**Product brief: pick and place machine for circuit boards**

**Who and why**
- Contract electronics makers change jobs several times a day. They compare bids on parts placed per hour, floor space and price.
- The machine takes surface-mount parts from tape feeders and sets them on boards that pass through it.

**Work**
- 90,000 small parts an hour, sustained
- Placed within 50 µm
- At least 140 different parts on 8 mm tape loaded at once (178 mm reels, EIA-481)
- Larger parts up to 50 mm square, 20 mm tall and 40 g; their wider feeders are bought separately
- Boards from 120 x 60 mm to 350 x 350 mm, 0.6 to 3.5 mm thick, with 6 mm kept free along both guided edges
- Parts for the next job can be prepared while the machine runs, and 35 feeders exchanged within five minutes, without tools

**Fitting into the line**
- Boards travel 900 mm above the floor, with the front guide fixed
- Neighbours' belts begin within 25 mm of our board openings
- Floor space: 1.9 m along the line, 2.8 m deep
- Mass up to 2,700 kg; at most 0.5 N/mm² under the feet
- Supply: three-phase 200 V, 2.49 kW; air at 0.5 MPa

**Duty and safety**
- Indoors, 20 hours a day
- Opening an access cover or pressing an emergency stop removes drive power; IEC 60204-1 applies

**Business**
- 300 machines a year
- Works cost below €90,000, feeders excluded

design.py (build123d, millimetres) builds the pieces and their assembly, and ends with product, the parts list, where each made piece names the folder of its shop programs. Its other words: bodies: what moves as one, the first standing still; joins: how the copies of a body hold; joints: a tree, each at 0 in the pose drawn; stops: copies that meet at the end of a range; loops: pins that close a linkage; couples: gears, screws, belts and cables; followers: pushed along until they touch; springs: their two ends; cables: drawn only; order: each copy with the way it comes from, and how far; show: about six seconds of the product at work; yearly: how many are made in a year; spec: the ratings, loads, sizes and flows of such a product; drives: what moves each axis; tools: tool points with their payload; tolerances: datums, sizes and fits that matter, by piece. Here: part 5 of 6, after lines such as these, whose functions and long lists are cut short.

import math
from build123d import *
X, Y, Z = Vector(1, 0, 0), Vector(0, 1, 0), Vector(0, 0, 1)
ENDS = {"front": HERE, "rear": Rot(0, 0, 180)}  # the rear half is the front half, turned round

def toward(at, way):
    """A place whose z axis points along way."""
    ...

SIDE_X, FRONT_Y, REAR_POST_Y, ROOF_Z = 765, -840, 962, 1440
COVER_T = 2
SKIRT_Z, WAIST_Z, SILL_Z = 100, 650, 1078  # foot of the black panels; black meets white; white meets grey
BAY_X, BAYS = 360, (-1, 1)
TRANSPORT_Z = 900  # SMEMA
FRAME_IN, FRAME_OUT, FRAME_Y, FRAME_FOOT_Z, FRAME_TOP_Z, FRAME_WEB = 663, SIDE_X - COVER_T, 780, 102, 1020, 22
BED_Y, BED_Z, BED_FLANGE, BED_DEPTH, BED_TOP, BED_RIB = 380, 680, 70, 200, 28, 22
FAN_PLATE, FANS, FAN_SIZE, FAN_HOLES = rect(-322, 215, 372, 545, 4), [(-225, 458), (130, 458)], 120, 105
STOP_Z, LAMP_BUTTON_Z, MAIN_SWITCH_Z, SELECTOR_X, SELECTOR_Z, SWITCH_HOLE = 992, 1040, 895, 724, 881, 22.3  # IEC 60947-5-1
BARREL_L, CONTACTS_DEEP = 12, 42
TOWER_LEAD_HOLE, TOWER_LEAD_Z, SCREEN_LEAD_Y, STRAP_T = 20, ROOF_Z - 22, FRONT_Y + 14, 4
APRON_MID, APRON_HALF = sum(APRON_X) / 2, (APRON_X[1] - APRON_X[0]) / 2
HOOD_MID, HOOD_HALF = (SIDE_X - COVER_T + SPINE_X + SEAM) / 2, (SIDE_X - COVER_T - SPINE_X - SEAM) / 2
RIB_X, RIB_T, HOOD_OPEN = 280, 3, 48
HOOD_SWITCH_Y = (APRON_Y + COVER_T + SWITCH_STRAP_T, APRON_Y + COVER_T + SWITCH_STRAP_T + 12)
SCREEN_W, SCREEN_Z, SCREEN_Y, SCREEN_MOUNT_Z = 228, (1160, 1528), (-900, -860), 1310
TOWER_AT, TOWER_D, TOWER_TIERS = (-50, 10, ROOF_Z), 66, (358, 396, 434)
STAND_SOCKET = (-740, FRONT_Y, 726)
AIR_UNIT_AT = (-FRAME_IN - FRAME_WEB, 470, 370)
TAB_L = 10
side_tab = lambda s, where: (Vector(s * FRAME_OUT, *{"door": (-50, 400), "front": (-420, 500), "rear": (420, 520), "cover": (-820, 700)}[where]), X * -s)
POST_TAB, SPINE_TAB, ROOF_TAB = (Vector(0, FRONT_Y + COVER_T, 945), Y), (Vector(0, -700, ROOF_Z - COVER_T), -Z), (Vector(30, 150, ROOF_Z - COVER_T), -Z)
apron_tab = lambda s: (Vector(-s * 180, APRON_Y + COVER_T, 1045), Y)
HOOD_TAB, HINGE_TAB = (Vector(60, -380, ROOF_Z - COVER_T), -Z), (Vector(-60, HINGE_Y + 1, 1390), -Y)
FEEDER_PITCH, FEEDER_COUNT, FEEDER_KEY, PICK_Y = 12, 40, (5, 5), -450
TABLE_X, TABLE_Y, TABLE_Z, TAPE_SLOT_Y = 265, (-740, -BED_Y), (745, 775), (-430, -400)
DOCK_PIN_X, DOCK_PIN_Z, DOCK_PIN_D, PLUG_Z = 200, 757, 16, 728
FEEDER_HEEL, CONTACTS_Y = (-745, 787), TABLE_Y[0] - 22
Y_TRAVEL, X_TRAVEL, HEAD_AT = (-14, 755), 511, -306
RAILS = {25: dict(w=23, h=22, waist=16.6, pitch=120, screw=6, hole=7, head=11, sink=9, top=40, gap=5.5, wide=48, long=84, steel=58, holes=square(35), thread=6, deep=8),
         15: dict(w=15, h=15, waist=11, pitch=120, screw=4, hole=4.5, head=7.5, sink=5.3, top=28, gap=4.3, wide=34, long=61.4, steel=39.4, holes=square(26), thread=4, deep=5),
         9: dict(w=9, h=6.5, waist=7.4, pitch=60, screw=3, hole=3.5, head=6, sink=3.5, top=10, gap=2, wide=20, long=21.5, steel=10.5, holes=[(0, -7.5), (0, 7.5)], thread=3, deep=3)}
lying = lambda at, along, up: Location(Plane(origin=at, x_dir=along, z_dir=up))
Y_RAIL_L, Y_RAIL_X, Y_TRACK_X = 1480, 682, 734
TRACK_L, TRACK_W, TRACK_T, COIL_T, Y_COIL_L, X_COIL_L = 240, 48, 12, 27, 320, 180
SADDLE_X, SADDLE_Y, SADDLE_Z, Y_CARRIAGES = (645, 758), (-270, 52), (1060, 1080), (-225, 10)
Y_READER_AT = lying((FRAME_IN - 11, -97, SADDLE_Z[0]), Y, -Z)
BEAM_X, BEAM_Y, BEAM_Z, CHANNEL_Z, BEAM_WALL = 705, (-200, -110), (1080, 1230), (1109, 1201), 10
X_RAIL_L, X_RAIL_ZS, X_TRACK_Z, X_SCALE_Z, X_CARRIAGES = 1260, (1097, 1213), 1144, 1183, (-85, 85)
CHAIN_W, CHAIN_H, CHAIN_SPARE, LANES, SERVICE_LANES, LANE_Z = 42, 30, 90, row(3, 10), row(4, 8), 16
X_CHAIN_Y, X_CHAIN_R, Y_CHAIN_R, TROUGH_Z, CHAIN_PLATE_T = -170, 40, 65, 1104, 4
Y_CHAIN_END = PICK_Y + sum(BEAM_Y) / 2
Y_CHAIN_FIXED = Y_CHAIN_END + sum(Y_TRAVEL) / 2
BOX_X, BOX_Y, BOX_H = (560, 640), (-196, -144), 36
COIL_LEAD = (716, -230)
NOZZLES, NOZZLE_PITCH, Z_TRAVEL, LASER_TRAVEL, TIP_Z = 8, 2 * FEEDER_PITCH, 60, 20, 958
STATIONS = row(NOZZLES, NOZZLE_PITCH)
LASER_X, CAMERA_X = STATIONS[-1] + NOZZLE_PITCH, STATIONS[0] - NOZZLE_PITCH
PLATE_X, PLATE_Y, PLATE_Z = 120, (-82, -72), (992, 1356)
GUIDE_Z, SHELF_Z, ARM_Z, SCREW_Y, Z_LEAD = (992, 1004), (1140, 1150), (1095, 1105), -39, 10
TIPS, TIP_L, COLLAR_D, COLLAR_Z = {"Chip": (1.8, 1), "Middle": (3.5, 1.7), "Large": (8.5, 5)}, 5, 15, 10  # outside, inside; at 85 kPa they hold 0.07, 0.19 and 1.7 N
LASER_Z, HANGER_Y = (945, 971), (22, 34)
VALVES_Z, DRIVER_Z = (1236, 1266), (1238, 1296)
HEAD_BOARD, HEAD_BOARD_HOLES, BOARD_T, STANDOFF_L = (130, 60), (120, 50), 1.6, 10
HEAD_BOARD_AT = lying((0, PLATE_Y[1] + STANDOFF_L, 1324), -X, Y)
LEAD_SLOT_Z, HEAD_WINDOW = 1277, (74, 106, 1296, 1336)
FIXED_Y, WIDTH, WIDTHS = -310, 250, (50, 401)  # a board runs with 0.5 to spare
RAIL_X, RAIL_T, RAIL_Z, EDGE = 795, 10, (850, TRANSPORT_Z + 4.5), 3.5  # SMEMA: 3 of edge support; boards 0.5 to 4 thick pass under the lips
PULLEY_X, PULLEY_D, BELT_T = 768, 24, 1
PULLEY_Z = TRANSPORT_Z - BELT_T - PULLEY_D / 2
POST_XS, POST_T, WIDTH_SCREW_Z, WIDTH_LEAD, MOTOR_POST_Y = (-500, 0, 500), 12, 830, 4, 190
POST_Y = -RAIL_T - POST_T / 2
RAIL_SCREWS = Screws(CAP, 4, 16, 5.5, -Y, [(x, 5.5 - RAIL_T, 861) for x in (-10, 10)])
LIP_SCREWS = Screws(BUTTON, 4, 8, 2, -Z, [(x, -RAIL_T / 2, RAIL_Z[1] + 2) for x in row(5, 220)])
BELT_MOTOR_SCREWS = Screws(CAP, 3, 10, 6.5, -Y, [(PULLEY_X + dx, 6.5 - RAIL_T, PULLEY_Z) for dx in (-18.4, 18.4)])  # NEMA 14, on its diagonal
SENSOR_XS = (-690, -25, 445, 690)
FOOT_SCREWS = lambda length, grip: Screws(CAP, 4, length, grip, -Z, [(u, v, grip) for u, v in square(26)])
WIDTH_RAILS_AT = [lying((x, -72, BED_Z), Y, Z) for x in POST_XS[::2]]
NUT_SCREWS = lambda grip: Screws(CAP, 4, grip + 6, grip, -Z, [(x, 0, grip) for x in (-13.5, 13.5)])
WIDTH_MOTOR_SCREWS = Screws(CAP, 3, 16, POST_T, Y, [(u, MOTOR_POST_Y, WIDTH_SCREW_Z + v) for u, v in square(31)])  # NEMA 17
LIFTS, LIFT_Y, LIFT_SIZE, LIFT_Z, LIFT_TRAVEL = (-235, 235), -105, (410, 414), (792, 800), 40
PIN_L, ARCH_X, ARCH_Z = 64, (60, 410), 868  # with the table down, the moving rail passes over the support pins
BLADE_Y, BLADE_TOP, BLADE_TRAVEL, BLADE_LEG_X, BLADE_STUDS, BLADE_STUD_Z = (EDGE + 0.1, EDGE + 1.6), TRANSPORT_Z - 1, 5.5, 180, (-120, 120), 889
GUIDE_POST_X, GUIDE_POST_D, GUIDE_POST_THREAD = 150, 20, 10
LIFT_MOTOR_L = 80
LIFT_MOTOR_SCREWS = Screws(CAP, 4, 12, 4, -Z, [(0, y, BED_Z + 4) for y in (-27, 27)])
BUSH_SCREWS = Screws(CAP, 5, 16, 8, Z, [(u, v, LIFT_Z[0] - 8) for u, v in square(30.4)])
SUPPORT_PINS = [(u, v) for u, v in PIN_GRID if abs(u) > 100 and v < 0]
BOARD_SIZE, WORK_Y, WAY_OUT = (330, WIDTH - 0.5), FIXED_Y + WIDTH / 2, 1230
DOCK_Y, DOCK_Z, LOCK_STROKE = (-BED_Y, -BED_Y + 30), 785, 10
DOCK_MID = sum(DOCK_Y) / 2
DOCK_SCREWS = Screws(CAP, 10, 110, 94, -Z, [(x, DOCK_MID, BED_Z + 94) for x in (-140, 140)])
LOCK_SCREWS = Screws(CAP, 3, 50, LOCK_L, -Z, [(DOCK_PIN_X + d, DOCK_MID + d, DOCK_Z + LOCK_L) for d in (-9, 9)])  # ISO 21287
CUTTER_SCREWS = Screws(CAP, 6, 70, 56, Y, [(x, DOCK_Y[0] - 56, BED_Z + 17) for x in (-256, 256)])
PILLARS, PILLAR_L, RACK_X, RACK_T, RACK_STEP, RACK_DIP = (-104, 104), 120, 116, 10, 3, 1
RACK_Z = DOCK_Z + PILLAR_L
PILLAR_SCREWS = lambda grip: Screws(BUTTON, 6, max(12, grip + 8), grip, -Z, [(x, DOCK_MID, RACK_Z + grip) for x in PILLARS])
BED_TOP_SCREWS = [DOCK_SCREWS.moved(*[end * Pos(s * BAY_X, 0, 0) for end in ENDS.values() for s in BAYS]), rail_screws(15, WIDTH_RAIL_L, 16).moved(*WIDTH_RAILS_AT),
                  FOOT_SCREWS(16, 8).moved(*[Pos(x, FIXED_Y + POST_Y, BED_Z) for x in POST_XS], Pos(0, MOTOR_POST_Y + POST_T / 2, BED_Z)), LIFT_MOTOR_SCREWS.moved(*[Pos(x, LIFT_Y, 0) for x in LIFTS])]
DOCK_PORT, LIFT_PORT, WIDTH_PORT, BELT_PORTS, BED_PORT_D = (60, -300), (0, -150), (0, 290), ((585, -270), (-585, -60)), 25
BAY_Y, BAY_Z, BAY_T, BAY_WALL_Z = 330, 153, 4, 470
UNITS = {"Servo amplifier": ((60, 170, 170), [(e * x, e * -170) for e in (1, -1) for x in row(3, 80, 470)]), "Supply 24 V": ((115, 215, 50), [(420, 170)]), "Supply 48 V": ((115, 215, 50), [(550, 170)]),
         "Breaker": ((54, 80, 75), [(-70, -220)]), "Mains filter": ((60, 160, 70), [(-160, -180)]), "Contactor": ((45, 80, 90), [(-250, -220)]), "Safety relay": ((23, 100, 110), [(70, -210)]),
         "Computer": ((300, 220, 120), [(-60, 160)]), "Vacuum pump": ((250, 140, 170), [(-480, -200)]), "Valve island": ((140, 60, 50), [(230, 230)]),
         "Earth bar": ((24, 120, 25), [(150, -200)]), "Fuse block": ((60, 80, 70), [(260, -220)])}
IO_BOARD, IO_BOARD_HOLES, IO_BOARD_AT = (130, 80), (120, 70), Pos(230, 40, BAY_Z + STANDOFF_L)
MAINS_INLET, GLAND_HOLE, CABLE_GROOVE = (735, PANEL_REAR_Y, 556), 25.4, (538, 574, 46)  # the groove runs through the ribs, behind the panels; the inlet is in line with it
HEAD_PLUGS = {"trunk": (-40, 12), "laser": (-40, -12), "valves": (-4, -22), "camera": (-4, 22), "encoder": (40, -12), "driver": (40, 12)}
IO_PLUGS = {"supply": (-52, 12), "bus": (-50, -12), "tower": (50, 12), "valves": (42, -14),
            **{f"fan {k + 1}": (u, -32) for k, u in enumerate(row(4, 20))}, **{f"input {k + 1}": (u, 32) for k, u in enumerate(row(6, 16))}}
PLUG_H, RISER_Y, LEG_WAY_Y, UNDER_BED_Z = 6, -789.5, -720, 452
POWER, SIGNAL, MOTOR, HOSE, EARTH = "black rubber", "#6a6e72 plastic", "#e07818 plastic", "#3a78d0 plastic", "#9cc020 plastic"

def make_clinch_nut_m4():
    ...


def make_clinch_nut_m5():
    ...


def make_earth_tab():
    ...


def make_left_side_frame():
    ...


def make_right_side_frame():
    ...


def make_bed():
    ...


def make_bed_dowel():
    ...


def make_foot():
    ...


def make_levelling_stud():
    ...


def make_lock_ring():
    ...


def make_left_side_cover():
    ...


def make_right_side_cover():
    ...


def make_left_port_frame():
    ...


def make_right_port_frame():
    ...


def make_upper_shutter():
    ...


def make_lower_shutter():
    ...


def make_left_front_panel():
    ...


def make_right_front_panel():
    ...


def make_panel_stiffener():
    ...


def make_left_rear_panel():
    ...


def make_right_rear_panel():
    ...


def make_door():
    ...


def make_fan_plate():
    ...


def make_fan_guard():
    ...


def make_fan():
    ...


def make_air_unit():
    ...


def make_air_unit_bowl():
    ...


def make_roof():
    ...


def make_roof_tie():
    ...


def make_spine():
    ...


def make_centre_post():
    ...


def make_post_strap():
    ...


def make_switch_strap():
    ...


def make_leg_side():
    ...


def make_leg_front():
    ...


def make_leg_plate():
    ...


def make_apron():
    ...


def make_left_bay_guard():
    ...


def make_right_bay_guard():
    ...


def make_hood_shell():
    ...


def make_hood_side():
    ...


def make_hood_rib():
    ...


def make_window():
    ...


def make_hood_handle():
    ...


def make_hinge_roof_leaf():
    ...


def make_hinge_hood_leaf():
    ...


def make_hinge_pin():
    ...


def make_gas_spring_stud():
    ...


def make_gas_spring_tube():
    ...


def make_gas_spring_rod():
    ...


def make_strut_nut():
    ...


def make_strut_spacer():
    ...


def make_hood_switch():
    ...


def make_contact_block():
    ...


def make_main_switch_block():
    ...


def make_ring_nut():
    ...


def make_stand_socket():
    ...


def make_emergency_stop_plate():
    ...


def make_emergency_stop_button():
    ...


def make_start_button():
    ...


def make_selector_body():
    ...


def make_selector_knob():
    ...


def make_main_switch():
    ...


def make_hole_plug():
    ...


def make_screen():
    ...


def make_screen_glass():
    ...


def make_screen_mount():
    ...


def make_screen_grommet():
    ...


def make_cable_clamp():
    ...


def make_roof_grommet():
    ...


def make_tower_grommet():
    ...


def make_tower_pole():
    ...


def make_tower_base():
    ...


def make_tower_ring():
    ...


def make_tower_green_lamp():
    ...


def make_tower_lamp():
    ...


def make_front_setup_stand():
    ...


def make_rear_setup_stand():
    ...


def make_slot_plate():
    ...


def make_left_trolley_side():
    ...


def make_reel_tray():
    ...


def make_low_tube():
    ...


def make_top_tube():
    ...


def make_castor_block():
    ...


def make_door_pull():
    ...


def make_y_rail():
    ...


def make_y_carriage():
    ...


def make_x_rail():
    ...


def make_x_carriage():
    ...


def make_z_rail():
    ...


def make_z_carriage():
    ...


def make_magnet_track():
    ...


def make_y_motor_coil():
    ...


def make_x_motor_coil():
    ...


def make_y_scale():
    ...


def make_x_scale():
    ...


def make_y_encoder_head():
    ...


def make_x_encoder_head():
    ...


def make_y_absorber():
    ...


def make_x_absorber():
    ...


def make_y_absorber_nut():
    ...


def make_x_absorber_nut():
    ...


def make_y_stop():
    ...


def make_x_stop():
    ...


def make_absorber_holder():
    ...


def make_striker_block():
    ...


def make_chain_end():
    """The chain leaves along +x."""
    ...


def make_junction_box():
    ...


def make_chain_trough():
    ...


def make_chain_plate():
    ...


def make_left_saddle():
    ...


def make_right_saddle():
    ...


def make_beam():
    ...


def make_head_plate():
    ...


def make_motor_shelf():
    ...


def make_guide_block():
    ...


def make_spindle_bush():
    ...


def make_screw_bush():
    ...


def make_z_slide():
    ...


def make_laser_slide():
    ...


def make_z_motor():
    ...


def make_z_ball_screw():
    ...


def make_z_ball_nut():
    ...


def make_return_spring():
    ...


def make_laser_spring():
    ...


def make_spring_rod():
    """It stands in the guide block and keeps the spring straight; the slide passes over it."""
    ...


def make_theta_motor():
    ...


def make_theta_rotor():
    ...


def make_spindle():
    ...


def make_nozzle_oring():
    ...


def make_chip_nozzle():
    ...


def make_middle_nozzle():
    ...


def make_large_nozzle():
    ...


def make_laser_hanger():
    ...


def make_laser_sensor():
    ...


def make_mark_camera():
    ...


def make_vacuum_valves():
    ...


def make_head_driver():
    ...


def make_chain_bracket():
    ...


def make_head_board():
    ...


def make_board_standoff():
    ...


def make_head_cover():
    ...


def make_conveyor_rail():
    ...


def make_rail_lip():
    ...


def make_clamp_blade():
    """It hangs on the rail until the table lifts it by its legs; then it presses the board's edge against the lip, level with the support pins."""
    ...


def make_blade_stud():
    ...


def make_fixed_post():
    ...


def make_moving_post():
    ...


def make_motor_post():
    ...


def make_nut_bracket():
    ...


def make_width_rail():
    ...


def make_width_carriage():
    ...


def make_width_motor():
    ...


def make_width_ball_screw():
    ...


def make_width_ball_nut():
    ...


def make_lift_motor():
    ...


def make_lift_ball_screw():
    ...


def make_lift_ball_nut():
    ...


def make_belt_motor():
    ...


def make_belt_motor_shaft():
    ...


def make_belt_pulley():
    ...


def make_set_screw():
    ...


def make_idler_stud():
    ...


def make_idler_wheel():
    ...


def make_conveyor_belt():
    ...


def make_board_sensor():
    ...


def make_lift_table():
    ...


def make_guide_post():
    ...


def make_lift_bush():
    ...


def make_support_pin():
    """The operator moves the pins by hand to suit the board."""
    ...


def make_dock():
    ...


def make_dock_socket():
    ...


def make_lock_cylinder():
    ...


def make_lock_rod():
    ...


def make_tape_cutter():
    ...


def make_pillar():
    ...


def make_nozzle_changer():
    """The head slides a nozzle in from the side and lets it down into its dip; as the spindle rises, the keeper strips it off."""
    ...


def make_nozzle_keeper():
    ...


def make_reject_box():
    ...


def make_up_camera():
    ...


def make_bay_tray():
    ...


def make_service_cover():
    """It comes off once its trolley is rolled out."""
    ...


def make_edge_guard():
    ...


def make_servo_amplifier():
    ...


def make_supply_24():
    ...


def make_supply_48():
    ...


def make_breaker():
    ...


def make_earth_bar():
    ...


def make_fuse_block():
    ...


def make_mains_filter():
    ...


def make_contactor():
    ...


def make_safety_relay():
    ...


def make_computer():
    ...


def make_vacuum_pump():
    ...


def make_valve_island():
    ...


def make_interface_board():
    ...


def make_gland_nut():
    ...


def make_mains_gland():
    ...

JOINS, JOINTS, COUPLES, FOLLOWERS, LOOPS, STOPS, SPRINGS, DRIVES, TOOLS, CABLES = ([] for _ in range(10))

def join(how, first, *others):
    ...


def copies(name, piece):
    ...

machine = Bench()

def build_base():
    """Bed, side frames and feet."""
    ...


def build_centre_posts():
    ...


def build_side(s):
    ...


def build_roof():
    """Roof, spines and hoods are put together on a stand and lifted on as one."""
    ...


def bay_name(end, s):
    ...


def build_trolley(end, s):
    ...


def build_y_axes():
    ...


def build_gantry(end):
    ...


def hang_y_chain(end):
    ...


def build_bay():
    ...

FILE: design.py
def build_lift(k, x):
    name, lift = f"lift {k + 1}", machine.at(Pos(x, LIFT_Y, 0))
    motor, screw, nut = lift.step([lift.copy("Lift motor", Pos(0, 0, BED_Z + LIFT_MOTOR_L)), lift.copy("Lift ball screw", Pos(0, 0, BED_Z + LIFT_MOTOR_L), name + " screw"), lift.copy("Lift ball nut", Pos(0, 0, LIFT_Z[0]), name)], Z, 60)
    lift.screw(LIFT_MOTOR_SCREWS)
    table = lift.at(body=name).aside()
    NAMED[x, "table"] = table.put("Lift table")
    bushes = [Pos(s * GUIDE_POST_X, 0, 0) for s in (-1, 1)]
    bush = table.several("Lift bush", bushes, -Z)[0]
    table.screw(BUSH_SCREWS.moved(*bushes))
    table.several("Support pin", [Pos(u, v, LIFT_Z[1]) for u, v in SUPPORT_PINS], Z, 12)
    lift.bring(table, name, Z, 90)
    post = lift.several("Guide post", [Pos(s * GUIDE_POST_X, 0, BED_Z) for s in (-1, 1)], Z, 160)[0]
    STOPS.append({"joint": name, "at": LIFT_TRAVEL, "between": [bush, post]})
    lift.at(body=name).screw(NUT_SCREWS(8).moved(Pos(0, 0, LIFT_Z[0])))
    lift.joint(name, "slide", "base", (0, 0, LIFT_Z[0]), Z, (0, LIFT_TRAVEL))
    lift.joint(name + " screw", "hinge", "base", (0, 0, BED_Z + LIFT_MOTOR_L), Z)
    COUPLES.append({"follows": name + " screw", "drive": name, "ratio": -360 / WIDTH_LEAD, "between": [screw, nut], "unit": True})
    DRIVES.append({"joint": name, "by": [motor, screw], "rated": 300, "peak": 450, "speed": 50, "brake": True})


def build_rail(place, name):
    """One conveyor rail with its belt, on the bench."""
    rail = place.aside()
    rail.put("Conveyor rail")
    facing = lambda x, y: lying((x, y, PULLEY_Z), X, Y)
    by = rail.unit(["Belt motor", "Belt motor shaft"], facing(PULLEY_X, -RAIL_T) * Rot(0, 0, 45), -Y, 40, [None, name])
    rail.screw(BELT_MOTOR_SCREWS)
    pulley = rail.put("Belt pulley", facing(PULLEY_X, 0), Y, 20, name)
    rail.put("Set screw", toward((PULLEY_X + 6, 9, PULLEY_Z), X), X, 8, name)
    wheel = rail.unit(["Idler stud", "Idler wheel"], facing(-PULLEY_X, 0), Y, 15, [None, name + " idler"])[1]
    belt = rail.put("Conveyor belt", way=Y, travel=20)
    lip = rail.put("Rail lip")
    rail.screw(LIP_SCREWS)
    for x in LIFTS:
        station = rail.at(Pos(x, 0, 0))
        table_x = round(station.point((0, 0, 0))[0])
        slide = f"{name.split()[0]} blade {LIFTS.index(table_x) + 1}"
        blade = station.put("Clamp blade", way=Y, travel=10, body=slide)
        stud = station.several("Blade stud", [toward((u, EDGE, BLADE_STUD_Z), Y) for u in BLADE_STUDS], Y, 12)[0]
        station.joint(slide, "slide", place.body, (0, BLADE_Y[0], BLADE_STUD_Z), Z, (0, BLADE_TRAVEL))
        STOPS.extend([{"joint": slide, "at": 0, "between": [blade, stud]}, {"joint": slide, "at": BLADE_TRAVEL, "between": [blade, lip]}])
        FOLLOWERS.append({"joint": slide, "between": [blade, NAMED[table_x, "table"]], "toward": -1})
    if place.body == "base":
        rail.several("Board sensor", [toward((x, 0, 860), Y) for x in SENSOR_XS], Y, 12)
    rail.joint(name, "hinge", place.body, (PULLEY_X, 0, PULLEY_Z), Y)
    rail.joint(name + " idler", "hinge", place.body, (-PULLEY_X, 0, PULLEY_Z), Y)
    COUPLES.append({"follows": name + " idler", "drive": name, "between": [wheel, pulley], "belt": belt})
    DRIVES.append({"joint": name, "by": by, "rated": 0.09, "peak": 0.12, "speed": 1900})
    return rail


def build_conveyor():
    for k, x in enumerate(LIFTS):
        build_lift(k, x)
    fixed, moving = machine.at(Pos(0, FIXED_Y, 0)), machine.at(Pos(0, FIXED_Y + WIDTH, 0) * Rot(0, 0, 180), "width")
    machine.several("Width rail", WIDTH_RAILS_AT)
    machine.screw(BED_TOP_SCREWS[1])
    moving.several("Width carriage", [lying((x, POST_Y, BED_Z), Y, Z) for x in POST_XS[::2]], -Y, 250)
    feet = [Pos(x, POST_Y, BED_Z + RAILS[15]["top"]) for x in POST_XS[::2]]
    moving.several("Moving post", feet)
    moving.screw(FOOT_SCREWS(12, 8).moved(*feet))
    foot = Pos(0, MOTOR_POST_Y + POST_T / 2, BED_Z)
    machine.put("Motor post", foot)
    machine.screw(FOOT_SCREWS(16, 8).moved(foot))
    axis, seat = lying((0, MOTOR_POST_Y + POST_T, WIDTH_SCREW_Z), X, -Y), lying((0, -RAIL_T - POST_T, WIDTH_SCREW_Z), X, Y)
    motor, screw, nut = machine.step([machine.copy("Width motor", axis), machine.copy("Width ball screw", axis, "width screw"), moving.copy("Width ball nut", seat)], Z, 60)
    machine.screw(WIDTH_MOTOR_SCREWS)
    moving.put("Nut bracket", way=Y, travel=300)
    moving.screw(NUT_SCREWS(POST_T - 2).moved(seat))
    feet = [Pos(x, POST_Y, BED_Z) for x in POST_XS]
    posts = fixed.several("Fixed post", feet, -Y, 30)
    fixed.screw(FOOT_SCREWS(16, 8).moved(*feet))
    join("press", posts[1], fixed.put("Spindle bush", toward((0, -RAIL_T, WIDTH_SCREW_Z), -Y), -Y, 15))
    for place, name in ((moving, "rear belt"), (fixed, "front belt")):
        place.bring(build_rail(place, name), f"{name} rail", [Z * 30, X * 1600])
        place.screw(RAIL_SCREWS.moved(*[Pos(x, 0, 0) for x in POST_XS]), sunk=12)
    machine.joint("width", "slide", "base", (0, FIXED_Y + WIDTH, WIDTH_SCREW_Z), Y, [w - WIDTH for w in WIDTHS])
    machine.joint("width screw", "hinge", "base", (0, MOTOR_POST_Y, WIDTH_SCREW_Z), Y)
    COUPLES.append({"follows": "width screw", "drive": "width", "ratio": -360 / WIDTH_LEAD, "between": [screw, nut], "unit": True})
    DRIVES.append({"joint": "width", "by": [motor, screw], "rated": 300, "peak": 450, "speed": 50})


def build_dock(end, s):
    name = f"{end} lock {s + 2}"
    bay = machine.at(ENDS[end] * Pos(s * BAY_X, 0, 0))
    dock = bay.aside()
    NAMED[end, s, "dock"], NAMED[end, s, "lock"] = dock.put("Dock"), name
    dock.put("Dock socket", toward((0, DOCK_Y[1], PLUG_Z), -Y), Y, 35)
    by = dock.unit(["Lock cylinder", "Lock rod"], travel=30, bodies=[None, name])
    NAMED[end, s, "lock rod"] = by[1]
    dock.put("Tape cutter", way=-Y)
    dock.screw(LOCK_SCREWS, CUTTER_SCREWS)
    dock.several("Pillar", [Pos(x, DOCK_MID, DOCK_Z) for x in PILLARS], Z, 12)
    top = dock.put("Nozzle changer" if s < 0 else "Reject box")
    if s < 0:
        for size, xs in (("Middle", STATIONS[:2]), ("Large", STATIONS[2:4])):
            join("rests", top, *dock.several(f"{size} nozzle", [Pos(x, DOCK_MID, RACK_Z + RACK_T - RACK_STEP - RACK_DIP - COLLAR_Z) for x in xs], Z, 15))
        dock.put("Nozzle keeper", travel=15)
    dock.screw(PILLAR_SCREWS(COVER_T + (RACK_T if s < 0 else 0)))
    bay.bring(dock, f"{end} dock {s + 2}", Z, 100)
    bay.screw(DOCK_SCREWS)
    bay.joint(name, "slide", "base", (DOCK_PIN_X, DOCK_MID, DOCK_Z), Z, (0, LOCK_STROKE))
    DRIVES.append({"joint": name, "by": by, "rated": 70, "peak": 75, "speed": 100})


def load_board():
    at = (LIFTS[0], WORK_Y, TRANSPORT_Z)
    machine.put("Work board", Pos(at), -X, WAY_OUT + 2 * LIFTS[0], "board")
    machine.joint("board", "slide", "base", at, X, (0, WAY_OUT), loose=True)  # it lies on the belts, which carry it by friction


# ======================================================================== cables and hoses
def cable(d, finish, *corners, radii=None):
    """A cable through corners (body, point), each rounded to 3.2 diameters or to radii[its number]."""
    points = [p for _, p in corners]
    ways = [(b - a).normalized() for a, b in zip(points, points[1:])]
    room = [(b - a).length / (1 if k in (0, len(ways) - 1) else 2) for k, (a, b) in enumerate(zip(points, points[1:]))]
    through = [(corners[0][0], points[0], ways[0])]
    for k in range(1, len(ways)):
        cut = min((radii or {}).get(k, 3.2 * d) * math.tan(math.radians(ways[k - 1].get_angle(ways[k])) / 2), room[k - 1], room[k])
        for p, way in ((points[k] - ways[k - 1] * cut, ways[k - 1]), (points[k] + ways[k] * cut, ways[k])):
            if min((p - through[-1][1]).length, (p - points[-1]).length) > 1:
                through.append((corners[k][0], p, way))
    through.append((corners[-1][0], points[-1], ways[-1]))
    CABLES.append({"d": d, "finish": finish, "through": [[body, [round(v, 2) for v in p], [round(v, 4) for v in way]] for body, p, way in through]})


def terminal(name, level, dx=0, dy=0, k=0):
    """Down from a level in the bay onto the top of a unit, or into a plug of the interface board."""
    if name in IO_PLUGS:
        x, y, z = (IO_BOARD_AT * Pos(*IO_PLUGS[name], BOARD_T + PLUG_H)).position
    else:
        (_, _, h), spots = UNITS[name]
        x, y, z = spots[k][0] + dx, spots[k][1] + dy, BAY_Z + h
    return machine.via((x, y, level), (x, y, z))


def chain_loop(lower, upper, start, end, way, radius, stroke, inset):
    """The two corners of a cable's turn in an energy chain whose runs begin at start and end and lead along way."""
    reach = (stroke / 2 + CHAIN_SPARE + (Vector(end) - Vector(start)).dot(way)) / 2 + radius - inset
    turn = Vector(start) + way * reach
    return lower.via(turn + Z * (LANE_Z + inset)) + upper.via(turn + Z * (LANE_Z + 2 * radius - inset))


def earth_lead(bench, tab, out):
    """From the tip of an earth tab straight out."""
    foot, way = tab
    return bench.via(foot + way * TAB_L, foot + way * (TAB_L + out))


def wire_bay():
    link = lambda d, finish, a, b: cable(d, finish, *a[::-1], *b)
    for a, b, dy, level in (("Breaker", "Mains filter", -25, 300), ("Mains filter", "Contactor", 25, 305)):
        link(8, POWER, terminal(a, level, 0, dy), terminal(b, level, 0, dy))
    for k in range(6):
        link(6, POWER, terminal("Contactor", 345 + 3 * k, 6 * k - 15, -20), terminal("Servo amplifier", 345 + 3 * k, 0, -75, k))
        link(5, SIGNAL, terminal("Computer", 346 + 3 * k, 10 * k - 25, -100), terminal("Servo amplifier", 346 + 3 * k, -15, 75, k))
        link(3, SIGNAL, terminal("Safety relay", 338, 0, 3 * k + 15), terminal("Servo amplifier", 338, -20, -60, k))
    link(6, POWER, terminal("Mains filter", 280, -15, 60), terminal("Supply 24 V", 280, -30, -98))
    link(6, POWER, terminal("Contactor", 290, -12, 5), terminal("Supply 48 V", 290, -30, -98))
    link(6, POWER, terminal("Contactor", 350, 12, 5), terminal("Vacuum pump", 350, 92, -20))
    link(8, POWER, terminal("Supply 24 V", 270, 0, -98), terminal("Fuse block", 270, -10, 30))
    link(8, POWER, terminal("Supply 48 V", 334, 0, -98), terminal("Fuse block", 334, 15, 30))
    link(6, POWER, terminal("Fuse block", 310, -22, -10), terminal("Computer", 310, 120, 100))
    link(6, POWER, terminal("Fuse block", 318, -8, -10), terminal("Computer", 318, 135, 100))
    link(5, POWER, terminal("Fuse block", 260, -22, 10), terminal("supply", 260))
    link(5, POWER, terminal("Fuse block", 296, -22, -30), terminal("Safety relay", 296, 0, 44))
    link(5, POWER, terminal("Safety relay", 320, -6, 36), terminal("Computer", 320, 110, -100))
    link(4, POWER, terminal("Safety relay", 312, 6, 36), terminal("Valve island", 312, 30, -25))
    link(4, EARTH, terminal("Breaker", 300, 20, -30), terminal("Earth bar", 300, 0, -55))
    link(4, SIGNAL, terminal("Safety relay", 330, 0, -44), terminal("Contactor", 330, 0, -34))
    link(5, SIGNAL, terminal("Computer", 300, 130, -100), terminal("bus", 300))
    link(5, SIGNAL, terminal("valves", 240), terminal("Valve island", 240, 60, -25))
    groove_x, groove_z = FRAME_OUT - 28, sum(CABLE_GROOVE[:2]) / 2
    switch = lambda x: machine.via((x, -280, 425), (x, -600, 425), (x, -750, 700), (x, -750, MAIN_SWITCH_Z), (x, FRONT_Y + CONTACTS_DEEP, MAIN_SWITCH_Z))
    x, y, z = MAINS_INLET
    cable(14, POWER, *machine.via((x, y + 375, 7), (x, y + 75, 7), (x, y + 75, z), (x, 640, z), (700, 560, 530), (700, 350, 530), (groove_x, 280, groove_z), (groove_x, 180, groove_z), (706, 100, 500), (706, 100, 410), (560, 100, 425)), *switch(12))
    cable(14, POWER, *switch(-12)[::-1], *terminal("Breaker", 425, 0, 10))
    ax, ay, az = AIR_UNIT_AT
    cable(8, HOSE, *machine.via((ax - 30, ay - 125, az), (ax - 30, ay - 170, az), (-724, ay - 170, 568), (-724, 58, 568), (-712, 58, 400), (-600, 58, 400)), *terminal("Valve island", 400, -60, -25))
    cable(4, SIGNAL, *machine.via((ax - 12, ay - 125, az + 12), (ax - 12, ay - 160, az + 12), (-731, ay - 160, 564), (-731, 72, 564), (-712, 72, 408), (-600, 72, 408)), *terminal("Computer", 408, -140, 80))
    for s in (-1, 1):
        x, z = s * 745, 569
        for k, (where, way) in enumerate((("door", []), ("front", [(x, -420, z), (x, -150, z), (x, -150, 365)]), ("rear", [(x, 420, z), (x, 40, z), (x, 40, 365)]), ("cover", [(s * 752, -786, 670), (s * 752, -786, z), (s * 752, -140, z), (s * 752, -140, 365)]))):
            tip, out = earth_lead(machine, side_tab(s, where), 25)
            y, level = (way[-1] if way else tuple(out[1]))[1:]
            cable(3, EARTH, tip, out, *machine.via(*way, (s * 620, y, level)), *terminal("Earth bar", level, 6 * s, 10 * k - 45))
    for k, (s, (y, z)) in enumerate((s, fan) for s in (-1, 1) for fan in FANS):
        cable(3, POWER, *machine.via((s * 750, y, z - FAN_SIZE / 2), (s * 750, y, 380), (s * 620, y, 380)), *terminal(f"fan {k + 1}", 380))
    behind_post = lambda s, z: machine.via((s * 756, -795, 670), (s * 756, -795, z), (s * 756, z - 660, z), (s * 756, z - 660, 420), (s * 620, z - 660, 420))
    for k, s in enumerate((-1, 1)):
        cable(4, SIGNAL, *machine.via((s * SELECTOR_X, -812, SELECTOR_Z - 18), (s * SELECTOR_X, -812, 700)), *behind_post(s, 556), *terminal(f"input {k + 5}", 420))
    x, y, z = STAND_SOCKET
    cable(4, SIGNAL, *machine.via((x, y + BARREL_L, z), (x, -812, z)), *behind_post(-1, 548), *terminal("Computer", 420, -140, 100))


def wire_post(end):
    """What goes down the leg of a centre post."""
    half, e = machine.at(ENDS[end]), 1 if end == "front" else -1
    down = lambda x: half.via((x, LEG_WAY_Y, 700), (x, -600, 385), (x, -290, 385))
    for k, (x, z) in enumerate(((-6, STOP_Z), (6, LAMP_BUTTON_Z))):
        cable(5, SIGNAL, *half.via((x, FRONT_Y + CONTACTS_DEEP, z), (x, LEG_WAY_Y, z)), *down(x), *terminal("Safety relay", 385, 6 * e, 16 * k - 30))
    for s in BAYS:
        y, z = sum(HOOD_SWITCH_Y) / 2, SILL_Z - 10
        cable(4, SIGNAL, *half.via((s * (APRON_MID - 18), y, z), (s * 140, y, z), (s * 140, LEG_WAY_Y, z), (s * 30, LEG_WAY_Y, z)), *down(s * 30), *terminal("Safety relay", 385, 6 * e, 16 + 8 * s))
        cable(3, EARTH, *earth_lead(half.at(Pos(s * APRON_MID, 0, 0)), apron_tab(s), 78), *half.via((s * 24, LEG_WAY_Y - 10, 1045)), *down(s * 24), *terminal("Earth bar", 385, 6 * e, 5 * s))
        bay, hood = half.at(Pos(s * HOOD_MID, 0, 0)), half.at(Pos(s * HOOD_MID, 0, 0), f"{bay_name(end, s)} hood")
        cable(3, EARTH, *earth_lead(bay, HINGE_TAB, 130), *hood.via((HOOD_TAB[0].X, -430, 1390)), *earth_lead(hood, HOOD_TAB, 38)[::-1])
    cable(3, EARTH, *earth_lead(half, POST_TAB, 100), *down(0), *terminal("Earth bar", 385, 6 * e, 15))
    cable(3, EARTH, *earth_lead(half, SPINE_TAB, 40), *half.via((12, LEG_WAY_Y - 10, 1350)), *down(12), *terminal("Earth bar", 385, 6 * e, 25))
    cable(6, SIGNAL, *half.via((18, PICK_Y - 30, 725), (18, -560, 725), (18, -560, 385), (18, -290, 385)), *terminal("Computer", 385, 60 + 10 * e, -100))
    if end == "front":
        cable(7, SIGNAL, *half.via((0, SCREEN_Y[1], SCREEN_MOUNT_Z), (0, SCREEN_LEAD_Y, SCREEN_MOUNT_Z), (0, SCREEN_LEAD_Y, 1230), (-18, LEG_WAY_Y, 1110)), *down(-18), *terminal("Computer", 385, 90, -100))
    else:
        x, y, z = TOWER_AT
        cable(6, SIGNAL, *machine.via((x, y, z + 292), (x, y, TOWER_LEAD_Z), (0, 200, TOWER_LEAD_Z), (0, 600, TOWER_LEAD_Z)), *half.via((-18, LEG_WAY_Y, TOWER_LEAD_Z)), *down(-18), *terminal("tower", 385))
        cable(3, EARTH, *earth_lead(machine, ROOF_TAB, 10), *machine.via((5, 200, TOWER_LEAD_Z), (5, 600, TOWER_LEAD_Z)), *half.via((-12, LEG_WAY_Y, TOWER_LEAD_Z)), *down(-12), *terminal("Earth bar", 385, 0, 35))


def through_bed(bench, port, dx, dy, level, below=UNDER_BED_Z):
    return bench.via((port[0] + dx, port[1] + dy, level), (port[0] + dx, port[1] + dy, below))


def wire_docks_and_conveyor():
    for k, (end, s) in enumerate((end, s) for end in ENDS for s in BAYS):
        bay, x = machine.at(ENDS[end] * Pos(s * BAY_X, 0, 0)), DOCK_PIN_X
        cable(7, SIGNAL, *bay.via((0, DOCK_Y[1] + 5, PLUG_Z), (0, DOCK_PORT[1], PLUG_Z)), *through_bed(bay, DOCK_PORT, -7, 0, PLUG_Z), *terminal("Computer", UNDER_BED_Z, 20 * k - 110, 100))
        cable(4, SIGNAL, *bay.via((-8, DOCK_Y[1] + 5, PLUG_Z + 6), (-8, DOCK_PORT[1] + 7, PLUG_Z + 6)), *through_bed(bay, DOCK_PORT, -3, 7, PLUG_Z + 6), *terminal("Safety relay", UNDER_BED_Z, 0, 6 * k - 9))
        cart = bay.at(body=f"{bay_name(end, s)} trolley")
        cable(6, SIGNAL, *cart.via((190, CONTACTS_Y + 10, 750), (190, CONTACTS_Y + 10, PLUG_Z), (190, -500, PLUG_Z), (TABLE_X - 8, -465, PLUG_Z), (TABLE_X - 8, -390, PLUG_Z), (30, -390, PLUG_Z)))
        for dx, z, low in ((-6, 793, 722), (6, 822, 728)):
            cable(4, HOSE, *bay.via((x + dx, DOCK_MID + 14.5, z), (x + dx, -322, z), (x + dx, -322, low + 30), (x + dx, DOCK_PORT[1] + 3, low)), *through_bed(bay, DOCK_PORT, 3 + dx / 2, 4, low),
                  *terminal("Valve island", UNDER_BED_Z, 28 * k - 42 + dx, 20))
        cable(6, HOSE, *bay.via((TABLE_X, -392, 697), (TABLE_X + 24, -392, 697), (TABLE_X + 24, DOCK_PORT[1] - 4, 712)), *through_bed(bay, DOCK_PORT, 6, -4, 712), *terminal("Valve island", UNDER_BED_Z, 28 * k - 42, 0))
    for k, x in enumerate(SENSOR_XS):
        port, y = (math.copysign(BAY_X, x) + DOCK_PORT[0], DOCK_PORT[1]), FIXED_Y - RAIL_T - 20
        start = machine.via((x, FIXED_Y - 9, 860), (x, y, 860), (x, y, 832), *([(port[0] + 30 * math.copysign(1, x - port[0]), y, 832)] if abs(x - port[0]) > 60 else []), (port[0], port[1] - 8, 770))
        cable(3, SIGNAL, *start, *machine.via((port[0] - 2 + 3 * (k % 2), port[1] - 8, UNDER_BED_Z)), *terminal(f"input {k + 1}", UNDER_BED_Z))
    drivers = lambda k: terminal("Computer", UNDER_BED_Z, 12 * k - 130, -100)
    y = FIXED_Y - RAIL_T - 18
    cable(6, MOTOR, *machine.via((PULLEY_X - 22, y, PULLEY_Z), (BELT_PORTS[0][0], y, PULLEY_Z), (BELT_PORTS[0][0], y, 810)), *through_bed(machine, BELT_PORTS[0], 0, 0, 750), *drivers(0))
    x, y = BELT_PORTS[1][0], FIXED_Y + WIDTH + RAIL_T + 18
    cable(6, MOTOR, *machine.at(body="width").via((22 - PULLEY_X, y, PULLEY_Z), (x, y, PULLEY_Z), (x, y + 160, PULLEY_Z - 20)), *machine.via((x, y + 160, 740)), *through_bed(machine, BELT_PORTS[1], 0, 0, 740), *drivers(1), radii={2: 60, 3: 60})
    cable(6, MOTOR, *machine.via((0, MOTOR_POST_Y + POST_T + 62, WIDTH_SCREW_Z)), *through_bed(machine, WIDTH_PORT, 0, 0, WIDTH_SCREW_Z), *drivers(2))
    for k, s in enumerate((-1, 1)):
        cable(6, MOTOR, *machine.via((s * (LIFTS[1] - 21), LIFT_Y, 710), (s * 180, LIFT_Y, 710), (s * 120, LIFT_PORT[1], 710)), *through_bed(machine, LIFT_PORT, 5 * s, 0, 710), *drivers(3 + k))


def wire_gantry(end):
    half, e = machine.at(ENDS[end]), 1 if end == "front" else -1
    beam = half.at(Pos(0, PICK_Y, 0), f"{end} y")
    head = beam.at(Pos(HEAD_AT, 0, 0), f"{end} x")
    motors = [(7, MOTOR, u, -4, terminal("Servo amplifier", 372, 15, 75 * e, k + (0 if e > 0 else 3))) for k, u in enumerate(LANES)]
    services = [(7, SIGNAL, SERVICE_LANES[0], 4, terminal("Computer", 396, 30 * e - 30, 100)), (8, HOSE, SERVICE_LANES[1], 4, terminal("Vacuum pump", 396, -92, 20 * e)),
                (7, POWER, SERVICE_LANES[2], 4, terminal("Fuse block", 396, 15, 10 * e - 15)), (5, SIGNAL, SERVICE_LANES[3], 4, terminal("Computer", 396, 10 * e + 40, 100))]
    y_loop = lambda x, v: chain_loop(half, beam.at(Pos(0, -PICK_Y, 0)), (x, Y_CHAIN_FIXED, TROUGH_Z), (x, Y_CHAIN_END, TROUGH_Z), Y, Y_CHAIN_R, Y_TRAVEL[1] - Y_TRAVEL[0], v)
    x_loop = lambda y, v: chain_loop(beam, head.at(Pos(-HEAD_AT, 0, 0)), (0, y, BEAM_Z[1]), (HEAD_AT, y, BEAM_Z[1]), -X, X_CHAIN_R, 2 * X_TRAVEL, v)
    for k, (d, finish, u, v, source) in (*enumerate(motors), *enumerate(services)):
        x, y, level, low, high = Y_TRACK_X + u, 30 * (k - 1) + v, source[0][1].Z, TROUGH_Z + LANE_Z + v, TROUGH_Z + 2 * Y_CHAIN_R + LANE_Z - v
        box_x = sum(BOX_X) / 2 - 2 * u
        cable(d, finish, *source[::-1], *half.via((620, y, level), (x, y, level), (x, y, 550 + v), (x, RISER_Y + v * 0.95, 550 + v), (x, RISER_Y + v * 0.95, 1000), (x, RISER_Y - v, low)), *y_loop(x, v),
              *beam.via((x, -245 - u, high), (box_x, -245 - u, high), (box_x, BOX_Y[0], high)), radii={8: Y_CHAIN_R - v, 9: Y_CHAIN_R - v})
    for s in (-1, 1):  # the side bands of the two energy chains, which roll with the cables
        x, y = Y_TRACK_X + s * (CHAIN_W / 2 - 2), X_CHAIN_Y + s * (CHAIN_W / 2 - 2)
        for v in (-8, 0, 8):
            cable(6, "black plastic", *half.via((x, Y_CHAIN_FIXED + 40, TROUGH_Z + LANE_Z + v)), *y_loop(x, v), *beam.via((x, Y_CHAIN_END - PICK_Y + 40, TROUGH_Z + 2 * Y_CHAIN_R + LANE_Z - v)), radii={1: Y_CHAIN_R - v, 2: Y_CHAIN_R - v})
            cable(6, "black plastic", *beam.via((-40, y, BEAM_Z[1] + LANE_Z + v)), *x_loop(y, v), *head.via((-40, y, BEAM_Z[1] + 2 * X_CHAIN_R + LANE_Z - v)), radii={1: X_CHAIN_R - v, 2: X_CHAIN_R - v})
        back = lambda x, z: beam.via((x, BOX_Y[0], BEAM_Z[1] + 6), (x, -222, BEAM_Z[1] + 6), (x, -222, z))
        cable(7, MOTOR, *back(600 + 10 * s, 1170), *beam.via((s * 700, COIL_LEAD[1], 1170), (s * 700, COIL_LEAD[1], 1104), (s * COIL_LEAD[0], COIL_LEAD[1], SADDLE_Z[1] + 2), (s * COIL_LEAD[0], COIL_LEAD[1], SADDLE_Z[0])))
        x, y, _ = Y_READER_AT.position
        cable(4, SIGNAL, *back(580 + 6 * s, 1150), *beam.via((s * 622, -222, 1150), (s * 622, -222, 1045), (s * 622, y, 1045), (s * (x - 8.5), y, 1045)))
    plug = lambda name, out: head.via(*[(HEAD_BOARD_AT * Pos(*HEAD_PLUGS[name], z)).position for z in (out, BOARD_T + PLUG_H)])
    top, inner = BEAM_Z[1] + 2 * X_CHAIN_R + LANE_Z + 4, BEAM_Z[1] + 2 * X_CHAIN_R + LANE_Z - 4
    ends = [(7, MOTOR, 0, -4, head.via((PLATE_X + 6, X_CHAIN_Y, top), (PLATE_X + 6, -88, top), (PLATE_X + 6, -88, 1162), (X_COIL_L / 2, -88, 1162))),
            (7, SIGNAL, LANES[0], 4, head.via((97, X_CHAIN_Y + LANES[0], inner), (97, -10, inner)) + plug("trunk", 52)),
            (8, HOSE, LANES[1], 4, head.via((STATIONS[-1], X_CHAIN_Y, inner), (STATIONS[-1], -60, inner), (STATIONS[-1], -60, VALVES_Z[1]))),
            (7, POWER, LANES[2], 4, head.via((60, X_CHAIN_Y + LANES[2], inner), (60, -105, inner), (60, -105, 1285))),
            (5, SIGNAL, LANES[2], -4, head.via((42, X_CHAIN_Y + LANES[2], top), (42, -105, top), (42, -105, 1285)))]
    for d, finish, u, v, finish_way in ends:
        cable(d, finish, *beam.via((BOX_X[0], X_CHAIN_Y + u, BEAM_Z[1] + LANE_Z + v)), *x_loop(X_CHAIN_Y + u, v), *finish_way, radii={1: X_CHAIN_R - v, 2: X_CHAIN_R - v})
    cable(4, SIGNAL, *head.via((-12, -88, X_SCALE_Z), (-134, -88, X_SCALE_Z), (-134, -88, 1250), (-134, -110, 1306), (-96, -110, 1306), (-96, -30, 1306)), *plug("encoder", 32))
    cable(4, SIGNAL, *head.via((-50, -105, 1285), (-50, -105, 1326), (-82, -105, 1326), (-82, -30, 1326)), *plug("driver", 32))
    cable(4, SIGNAL, *head.via((-93, PLATE_Y[1] + 12, VALVES_Z[1]), (-93, PLATE_Y[1] + 12, 1316), (-93, -92, 1316), (-93, -92, 1285)))
    cable(4, SIGNAL, *plug("valves", 32)[::-1], *head.via((9, -30, VALVES_Z[1] - 2)))
    cable(4, SIGNAL, *plug("camera", 62)[::-1], *head.via((CAMERA_X, 0, 1346), (CAMERA_X, 0, GUIDE_Z[1])))
    cable(4, SIGNAL, *plug("laser", 76)[::-1], *head.via((112, 14, 1300), (112, 14, 1170), (112, 56, 1140)), *head.at(body=f"{end} laser").via((112, 56, 1040), (112, 40, LASER_Z[1] + 30), (112, 40, LASER_Z[1])))
    for k, x in enumerate((*STATIONS, LASER_X)):
        slot, drop = (x + 9, x + 9) if k < NOZZLES else (97, x - 6)
        cable(3, MOTOR, *head.via((slot, PLATE_Y[0], LEAD_SLOT_Z), (slot, SCREW_Y, LEAD_SLOT_Z), (drop, SCREW_Y, SHELF_Z[1] + 68)))
    for k, x in enumerate(STATIONS):
        slide = head.at(body=f"{end} z{k + 1}")
        for d, finish, u, start, y, z in ((3, MOTOR, x - 7, (PLATE_Y[0], LEAD_SLOT_Z), 10, 1142), (4, HOSE, x, (PLATE_Y[1] + 62, 1250), 4, 1157)):
            cable(d, finish, *head.via((u, *start), (u, 16, start[1]), (u, 16, 1180), (u, 50, 1150), (u, 50, 1100)), *slide.via((u, 24, 1100), (u, 24, z), (u, y, z)))


def lay_cables():
    wire_bay()
    wire_docks_and_conveyor()
    for end in ENDS:
        wire_post(end)
        wire_gantry(end)


NAMED = {}
build_base()
build_bay()
build_y_axes()
build_conveyor()
for end in ENDS:
    for s in BAYS:
        build_dock(end, s)
for end in ENDS:
    build_gantry(end)
build_centre_posts()
for s in (-1, 1):
    build_side(s)
for end in ENDS:
    hang_y_chain(end)
build_roof()
for end in ENDS:
    for s in BAYS:
        build_trolley(end, s)
load_board()
lay_cables()

FIRST_NOZZLE = (HEAD_AT + STATIONS[0], PICK_Y)
BOARD_UP = TRANSPORT_Z - PIN_L - LIFT_Z[1]
PICK_DOWN, PLACE_DOWN = TRANSPORT_Z - 0.8 - TIP_Z, TRANSPORT_Z + BOARD_T + 1 - TIP_Z  # into the feeder's window; a part 1 high lands on the board
nozzles = lambda end, axis, value, which=range(NOZZLES): {f"{end} {axis}{k + 1}": value for k in which}
convey = lambda mm: {"board": mm, **{f"{end} belt": e * round(math.degrees(mm / (PULLEY_D / 2 + BELT_T))) for end, e in (("front", 1), ("rear", -1))}}
over_board = lambda end, e: {f"{end} y": e * WORK_Y - PICK_Y, f"{end} x": LIFTS[0] - HEAD_AT, f"{end} laser": -10, **nozzles(end, "theta", 180)}
at_feeders = lambda end: {f"{end} y": 0, f"{end} x": 0, f"{end} laser": 0, **nozzles(end, "theta", 0)}
hoods = lambda angle: {"front left hood": angle, "front right hood": angle}
SHOW = [(hoods(HOOD_OPEN), 0.6),
        ({"lift 1": BOARD_UP, **nozzles("front", "z", PICK_DOWN), **nozzles("rear", "z", PICK_DOWN, range(3))}, 0.4),  # support the board, pick
        ({**nozzles("front", "z", 0), **nozzles("rear", "z", 0)}, 0.3),
        (over_board("front", 1), 0.8),  # the parts spin in the laser on the way
        (nozzles("front", "z", PLACE_DOWN, range(4)), 0.3),
        ({**nozzles("front", "z", 0, range(4)), **nozzles("front", "z", PLACE_DOWN, range(4, 8))}, 0.3),
        ({**nozzles("front", "z", 0), "lift 1": 0}, 0.3),
        ({**convey(LIFTS[1] - LIFTS[0]), **at_feeders("front"), **over_board("rear", -1)}, 1.2),  # on to the second station
        ({"lift 2": BOARD_UP, **nozzles("rear", "z", PLACE_DOWN, range(3))}, 0.4),
        ({"lift 2": 0, **nozzles("rear", "z", 0)}, 0.3),
        ({**convey(WAY_OUT), **at_feeders("rear"), "front x": X_TRAVEL - HEAD_AT - 30}, 1.2),
        ({"width": 100, "front x": 0, **hoods(0)}, 0.8)]  # set up for the next board

if __name__ == "__main__":
    assembly = Compound(children=[
        *copies("Bed", make_bed()),  # Bed
        *copies("Bed dowel", make_bed_dowel()),  # Bed dowel
        *copies("Left side frame", make_left_side_frame()),  # Left side frame
        *copies("Right side frame", make_right_side_frame()),  # Right side frame
        *copies("Lock ring", make_lock_ring()),  # Lock ring
        *copies("Levelling stud", make_levelling_stud()),  # Levelling stud
        *copies("Foot", make_foot()),  # Foot
        *copies("Bay tray", make_bay_tray()),  # Bay tray
        *copies("Edge guard", make_edge_guard()),  # Edge guard
        *copies("Servo amplifier", make_servo_amplifier()),  # Servo amplifier
        *copies("Supply 24 V", make_supply_24()),  # Supply 24 V
        *copies("Supply 48 V", make_supply_48()),  # Supply 48 V
        *copies("Breaker", make_breaker()),  # Breaker
        *copies("Mains filter", make_mains_filter()),  # Mains filter
        *copies("Contactor", make_contactor()),  # Contactor
        *copies("Safety relay", make_safety_relay()),  # Safety relay
        *copies("Computer", make_computer()),  # Computer
        *copies("Vacuum pump", make_vacuum_pump()),  # Vacuum pump
        *copies("Valve island", make_valve_island()),  # Valve island
        *copies("Earth bar", make_earth_bar()),  # Earth bar
        *copies("Fuse block", make_fuse_block()),  # Fuse block
        *copies("Board standoff", make_board_standoff()),  # Board standoff
        *copies("Interface board", make_interface_board()),  # Interface board
        *copies("Service cover", make_service_cover()),  # Service cover
        *copies("Y rail", make_y_rail()),  # Y rail
        *copies("Magnet track", make_magnet_track()),  # Magnet track
        *copies("Y scale", make_y_scale()),  # Y scale
        *copies("Lift motor", make_lift_motor()),  # Lift motor
        *copies("Lift ball screw", make_lift_ball_screw()),  # Lift ball screw
        *copies("Lift ball nut", make_lift_ball_nut()),  # Lift ball nut
        *copies("Lift table", make_lift_table()),  # Lift table
        *copies("Lift bush", make_lift_bush()),  # Lift bush
        *copies("Support pin", make_support_pin()),  # Support pin
        *copies("Guide post", make_guide_post()),  # Guide post
        *copies("Width rail", make_width_rail()),  # Width rail
        *copies("Width carriage", make_width_carriage()),  # Width carriage
        *copies("Moving post", make_moving_post()),  # Moving post
        *copies("Motor post", make_motor_post()),  # Motor post
        *copies("Width motor", make_width_motor()),  # Width motor
        *copies("Width ball screw", make_width_ball_screw()),  # Width ball screw
        *copies("Width ball nut", make_width_ball_nut()),  # Width ball nut
        *copies("Nut bracket", make_nut_bracket()),  # Nut bracket
        *copies("Fixed post", make_fixed_post()),  # Fixed post
        *copies("Spindle bush", make_spindle_bush()),  # Spindle bush
        *copies("Conveyor rail", make_conveyor_rail()),  # Conveyor rail
        *copies("Belt motor", make_belt_motor()),  # Belt motor
        *copies("Belt motor shaft", make_belt_motor_shaft()),  # Belt motor shaft
        *copies("Belt pulley", make_belt_pulley()),  # Belt pulley
        *copies("Set screw", make_set_screw()),  # Set screw
        *copies("Idler stud", make_idler_stud()),  # Idler stud
        *copies("Idler wheel", make_idler_wheel()),  # Idler wheel
        *copies("Conveyor belt", make_conveyor_belt()),  # Conveyor belt

        *copies("Rail lip", make_rail_lip()),  # Rail lip
        *copies("Clamp blade", make_clamp_blade()),  # Clamp blade
        *copies("Blade stud", make_blade_stud()),  # Blade stud
        *copies("Board sensor", make_board_sensor()),  # Board sensor
        *copies("Dock", make_dock()),  # Dock
        *copies("Dock socket", make_dock_socket()),  # Dock socket
        *copies("Lock cylinder", make_lock_cylinder()),  # Lock cylinder
        *copies("Lock rod", make_lock_rod()),  # Lock rod
        *copies("Tape cutter", make_tape_cutter()),  # Tape cutter
        *copies("Pillar", make_pillar()),  # Pillar
        *copies("Nozzle changer", make_nozzle_changer()),  # Nozzle changer
        *copies("Middle nozzle", make_middle_nozzle()),  # Middle nozzle
        *copies("Large nozzle", make_large_nozzle()),  # Large nozzle
        *copies("Nozzle keeper", make_nozzle_keeper()),  # Nozzle keeper
        *copies("Reject box", make_reject_box()),  # Reject box
        *copies("Beam", make_beam()),  # Beam
        *copies("X rail", make_x_rail()),  # X rail
        *copies("X scale", make_x_scale()),  # X scale
        *copies("Head plate", make_head_plate()),  # Head plate
        *copies("X carriage", make_x_carriage()),  # X carriage
        *copies("Motor shelf", make_motor_shelf()),  # Motor shelf
        *copies("X motor coil", make_x_motor_coil()),  # X motor coil
        *copies("X encoder head", make_x_encoder_head()),  # X encoder head
        *copies("Z rail", make_z_rail()),  # Z rail
        *copies("Z carriage", make_z_carriage()),  # Z carriage
        *copies("Z slide", make_z_slide()),  # Z slide
        *copies("Laser slide", make_laser_slide()),  # Laser slide
        *copies("Z motor", make_z_motor()),  # Z motor
        *copies("Z ball screw", make_z_ball_screw()),  # Z ball screw
        *copies("Z ball nut", make_z_ball_nut()),  # Z ball nut
        *copies("Spring rod", make_spring_rod()),  # Spring rod
        *copies("Return spring", make_return_spring()),  # Return spring
        *copies("Laser spring", make_laser_spring()),  # Laser spring
        *copies("Guide block", make_guide_block()),  # Guide block
        *copies("Screw bush", make_screw_bush()),  # Screw bush
        *copies("Mark camera", make_mark_camera()),  # Mark camera
        *copies("Theta motor", make_theta_motor()),  # Theta motor
        *copies("Theta rotor", make_theta_rotor()),  # Theta rotor
        *copies("Spindle", make_spindle()),  # Spindle
        *copies("Nozzle O-ring", make_nozzle_oring()),  # Nozzle O-ring
        *copies("Chip nozzle", make_chip_nozzle()),  # Chip nozzle
        *copies("Laser hanger", make_laser_hanger()),  # Laser hanger
        *copies("Laser sensor", make_laser_sensor()),  # Laser sensor
        *copies("Vacuum valves", make_vacuum_valves()),  # Vacuum valves
        *copies("Head driver", make_head_driver()),  # Head driver
        *copies("Chain bracket", make_chain_bracket()),  # Chain bracket
        *copies("Head board", make_head_board()),  # Head board
        *copies("Head cover", make_head_cover()),  # Head cover
        *copies("Y carriage", make_y_carriage()),  # Y carriage
        *copies("Left saddle", make_left_saddle()),  # Left saddle
        *copies("Y motor coil", make_y_motor_coil()),  # Y motor coil
        *copies("Y encoder head", make_y_encoder_head()),  # Y encoder head
        *copies("Right saddle", make_right_saddle()),  # Right saddle
        *copies("X stop", make_x_stop()),  # X stop
        *copies("X absorber", make_x_absorber()),  # X absorber
        *copies("X absorber nut", make_x_absorber_nut()),  # X absorber nut
        *copies("Absorber holder", make_absorber_holder()),  # Absorber holder
        *copies("Striker block", make_striker_block()),  # Striker block
        *copies("Y absorber", make_y_absorber()),  # Y absorber
        *copies("Y absorber nut", make_y_absorber_nut()),  # Y absorber nut
        *copies("Y stop", make_y_stop()),  # Y stop
        *copies("Chain plate", make_chain_plate()),  # Chain plate
        *copies("Junction box", make_junction_box()),  # Junction box
        *copies("Chain end", make_chain_end()),  # Chain end
        *copies("Leg plate", make_leg_plate()),  # Leg plate
        *copies("Leg front", make_leg_front()),  # Leg front
        *copies("Leg side", make_leg_side()),  # Leg side
        *copies("Up camera", make_up_camera()),  # Up camera
        *copies("Centre post", make_centre_post()),  # Centre post
        *copies("Post strap", make_post_strap()),  # Post strap
        *copies("Earth tab", make_earth_tab()),  # Earth tab
        *copies("Clinch nut M5", make_clinch_nut_m5()),  # Clinch nut M5
        *copies("Emergency stop plate", make_emergency_stop_plate()),  # Emergency stop plate
        *copies("Emergency stop button", make_emergency_stop_button()),  # Emergency stop button
        *copies("Start button", make_start_button()),  # Start button
        *copies("Main switch", make_main_switch()),  # Main switch
        *copies("Contact block", make_contact_block()),  # Contact block
        *copies("Main switch block", make_main_switch_block()),  # Main switch block
        *copies("Left bay guard", make_left_bay_guard()),  # Left bay guard
        *copies("Apron", make_apron()),  # Apron
        *copies("Switch strap", make_switch_strap()),  # Switch strap
        *copies("Hood switch", make_hood_switch()),  # Hood switch
        *copies("Right bay guard", make_right_bay_guard()),  # Right bay guard
        *copies("Hole plug", make_hole_plug()),  # Hole plug
        *copies("Ring nut", make_ring_nut()),  # Ring nut
        *copies("Air unit", make_air_unit()),  # Air unit
        *copies("Air unit bowl", make_air_unit_bowl()),  # Air unit bowl
        *copies("Left front panel", make_left_front_panel()),  # Left front panel
        *copies("Panel stiffener", make_panel_stiffener()),  # Panel stiffener
        *copies("Left rear panel", make_left_rear_panel()),  # Left rear panel
        *copies("Door", make_door()),  # Door
        *copies("Fan plate", make_fan_plate()),  # Fan plate
        *copies("Fan", make_fan()),  # Fan
        *copies("Fan guard", make_fan_guard()),  # Fan guard
        *copies("Door pull", make_door_pull()),  # Door pull
        *copies("Left side cover", make_left_side_cover()),  # Left side cover
        *copies("Left port frame", make_left_port_frame()),  # Left port frame
        *copies("Clinch nut M4", make_clinch_nut_m4()),  # Clinch nut M4
        *copies("Chain trough", make_chain_trough()),  # Chain trough
        *copies("Upper shutter", make_upper_shutter()),  # Upper shutter
        *copies("Lower shutter", make_lower_shutter()),  # Lower shutter
        *copies("Selector body", make_selector_body()),  # Selector body
        *copies("Selector knob", make_selector_knob()),  # Selector knob
        *copies("Stand socket", make_stand_socket()),  # Stand socket
        *copies("Front set-up stand", make_front_setup_stand()),  # Front set-up stand
        *copies("Slot plate", make_slot_plate()),  # Slot plate
        *copies("Rear set-up stand", make_rear_setup_stand()),  # Rear set-up stand
        *copies("Right front panel", make_right_front_panel()),  # Right front panel
        *copies("Right rear panel", make_right_rear_panel()),  # Right rear panel
        *copies("Mains gland", make_mains_gland()),  # Mains gland
        *copies("Gland nut", make_gland_nut()),  # Gland nut
        *copies("Right side cover", make_right_side_cover()),  # Right side cover
        *copies("Right port frame", make_right_port_frame()),  # Right port frame
        *copies("Roof", make_roof()),  # Roof
        *copies("Roof tie", make_roof_tie()),  # Roof tie
        *copies("Hinge roof leaf", make_hinge_roof_leaf()),  # Hinge roof leaf
        *copies("Tower grommet", make_tower_grommet()),  # Tower grommet
        *copies("Tower pole", make_tower_pole()),  # Tower pole
        *copies("Tower base", make_tower_base()),  # Tower base
        *copies("Tower ring", make_tower_ring()),  # Tower ring
        *copies("Tower green lamp", make_tower_green_lamp()),  # Tower green lamp
        *copies("Tower lamp", make_tower_lamp()),  # Tower lamp
        *copies("Spine", make_spine()),  # Spine
        *copies("Hood rib", make_hood_rib()),  # Hood rib
        *copies("Screen grommet", make_screen_grommet()),  # Screen grommet
        *copies("Cable clamp", make_cable_clamp()),  # Cable clamp
        *copies("Screen mount", make_screen_mount()),  # Screen mount
        *copies("Screen", make_screen()),  # Screen
        *copies("Screen glass", make_screen_glass()),  # Screen glass
        *copies("Hood shell", make_hood_shell()),  # Hood shell
        *copies("Hinge hood leaf", make_hinge_hood_leaf()),  # Hinge hood leaf
        *copies("Hood side", make_hood_side()),  # Hood side
        *copies("Window", make_window()),  # Window
        *copies("Hood handle", make_hood_handle()),  # Hood handle
        *copies("Hinge pin", make_hinge_pin()),  # Hinge pin
        *copies("Strut spacer", make_strut_spacer()),  # Strut spacer
        *copies("Gas spring stud", make_gas_spring_stud()),  # Gas spring stud
        *copies("Gas spring tube", make_gas_spring_tube()),  # Gas spring tube
        *copies("Gas spring rod", make_gas_spring_rod()),  # Gas spring rod
        *copies("Strut nut", make_strut_nut()),  # Strut nut
        *copies("Roof grommet", make_roof_grommet()),  # Roof grommet
        *copies("Reel tray", make_reel_tray()),  # Reel tray
        *copies("Low tube", make_low_tube()),  # Low tube
        *copies("Top tube", make_top_tube()),  # Top tube
        *copies("Left trolley side", make_left_trolley_side()),  # Left trolley side
        *copies("Castor block", make_castor_block()),  # Castor block
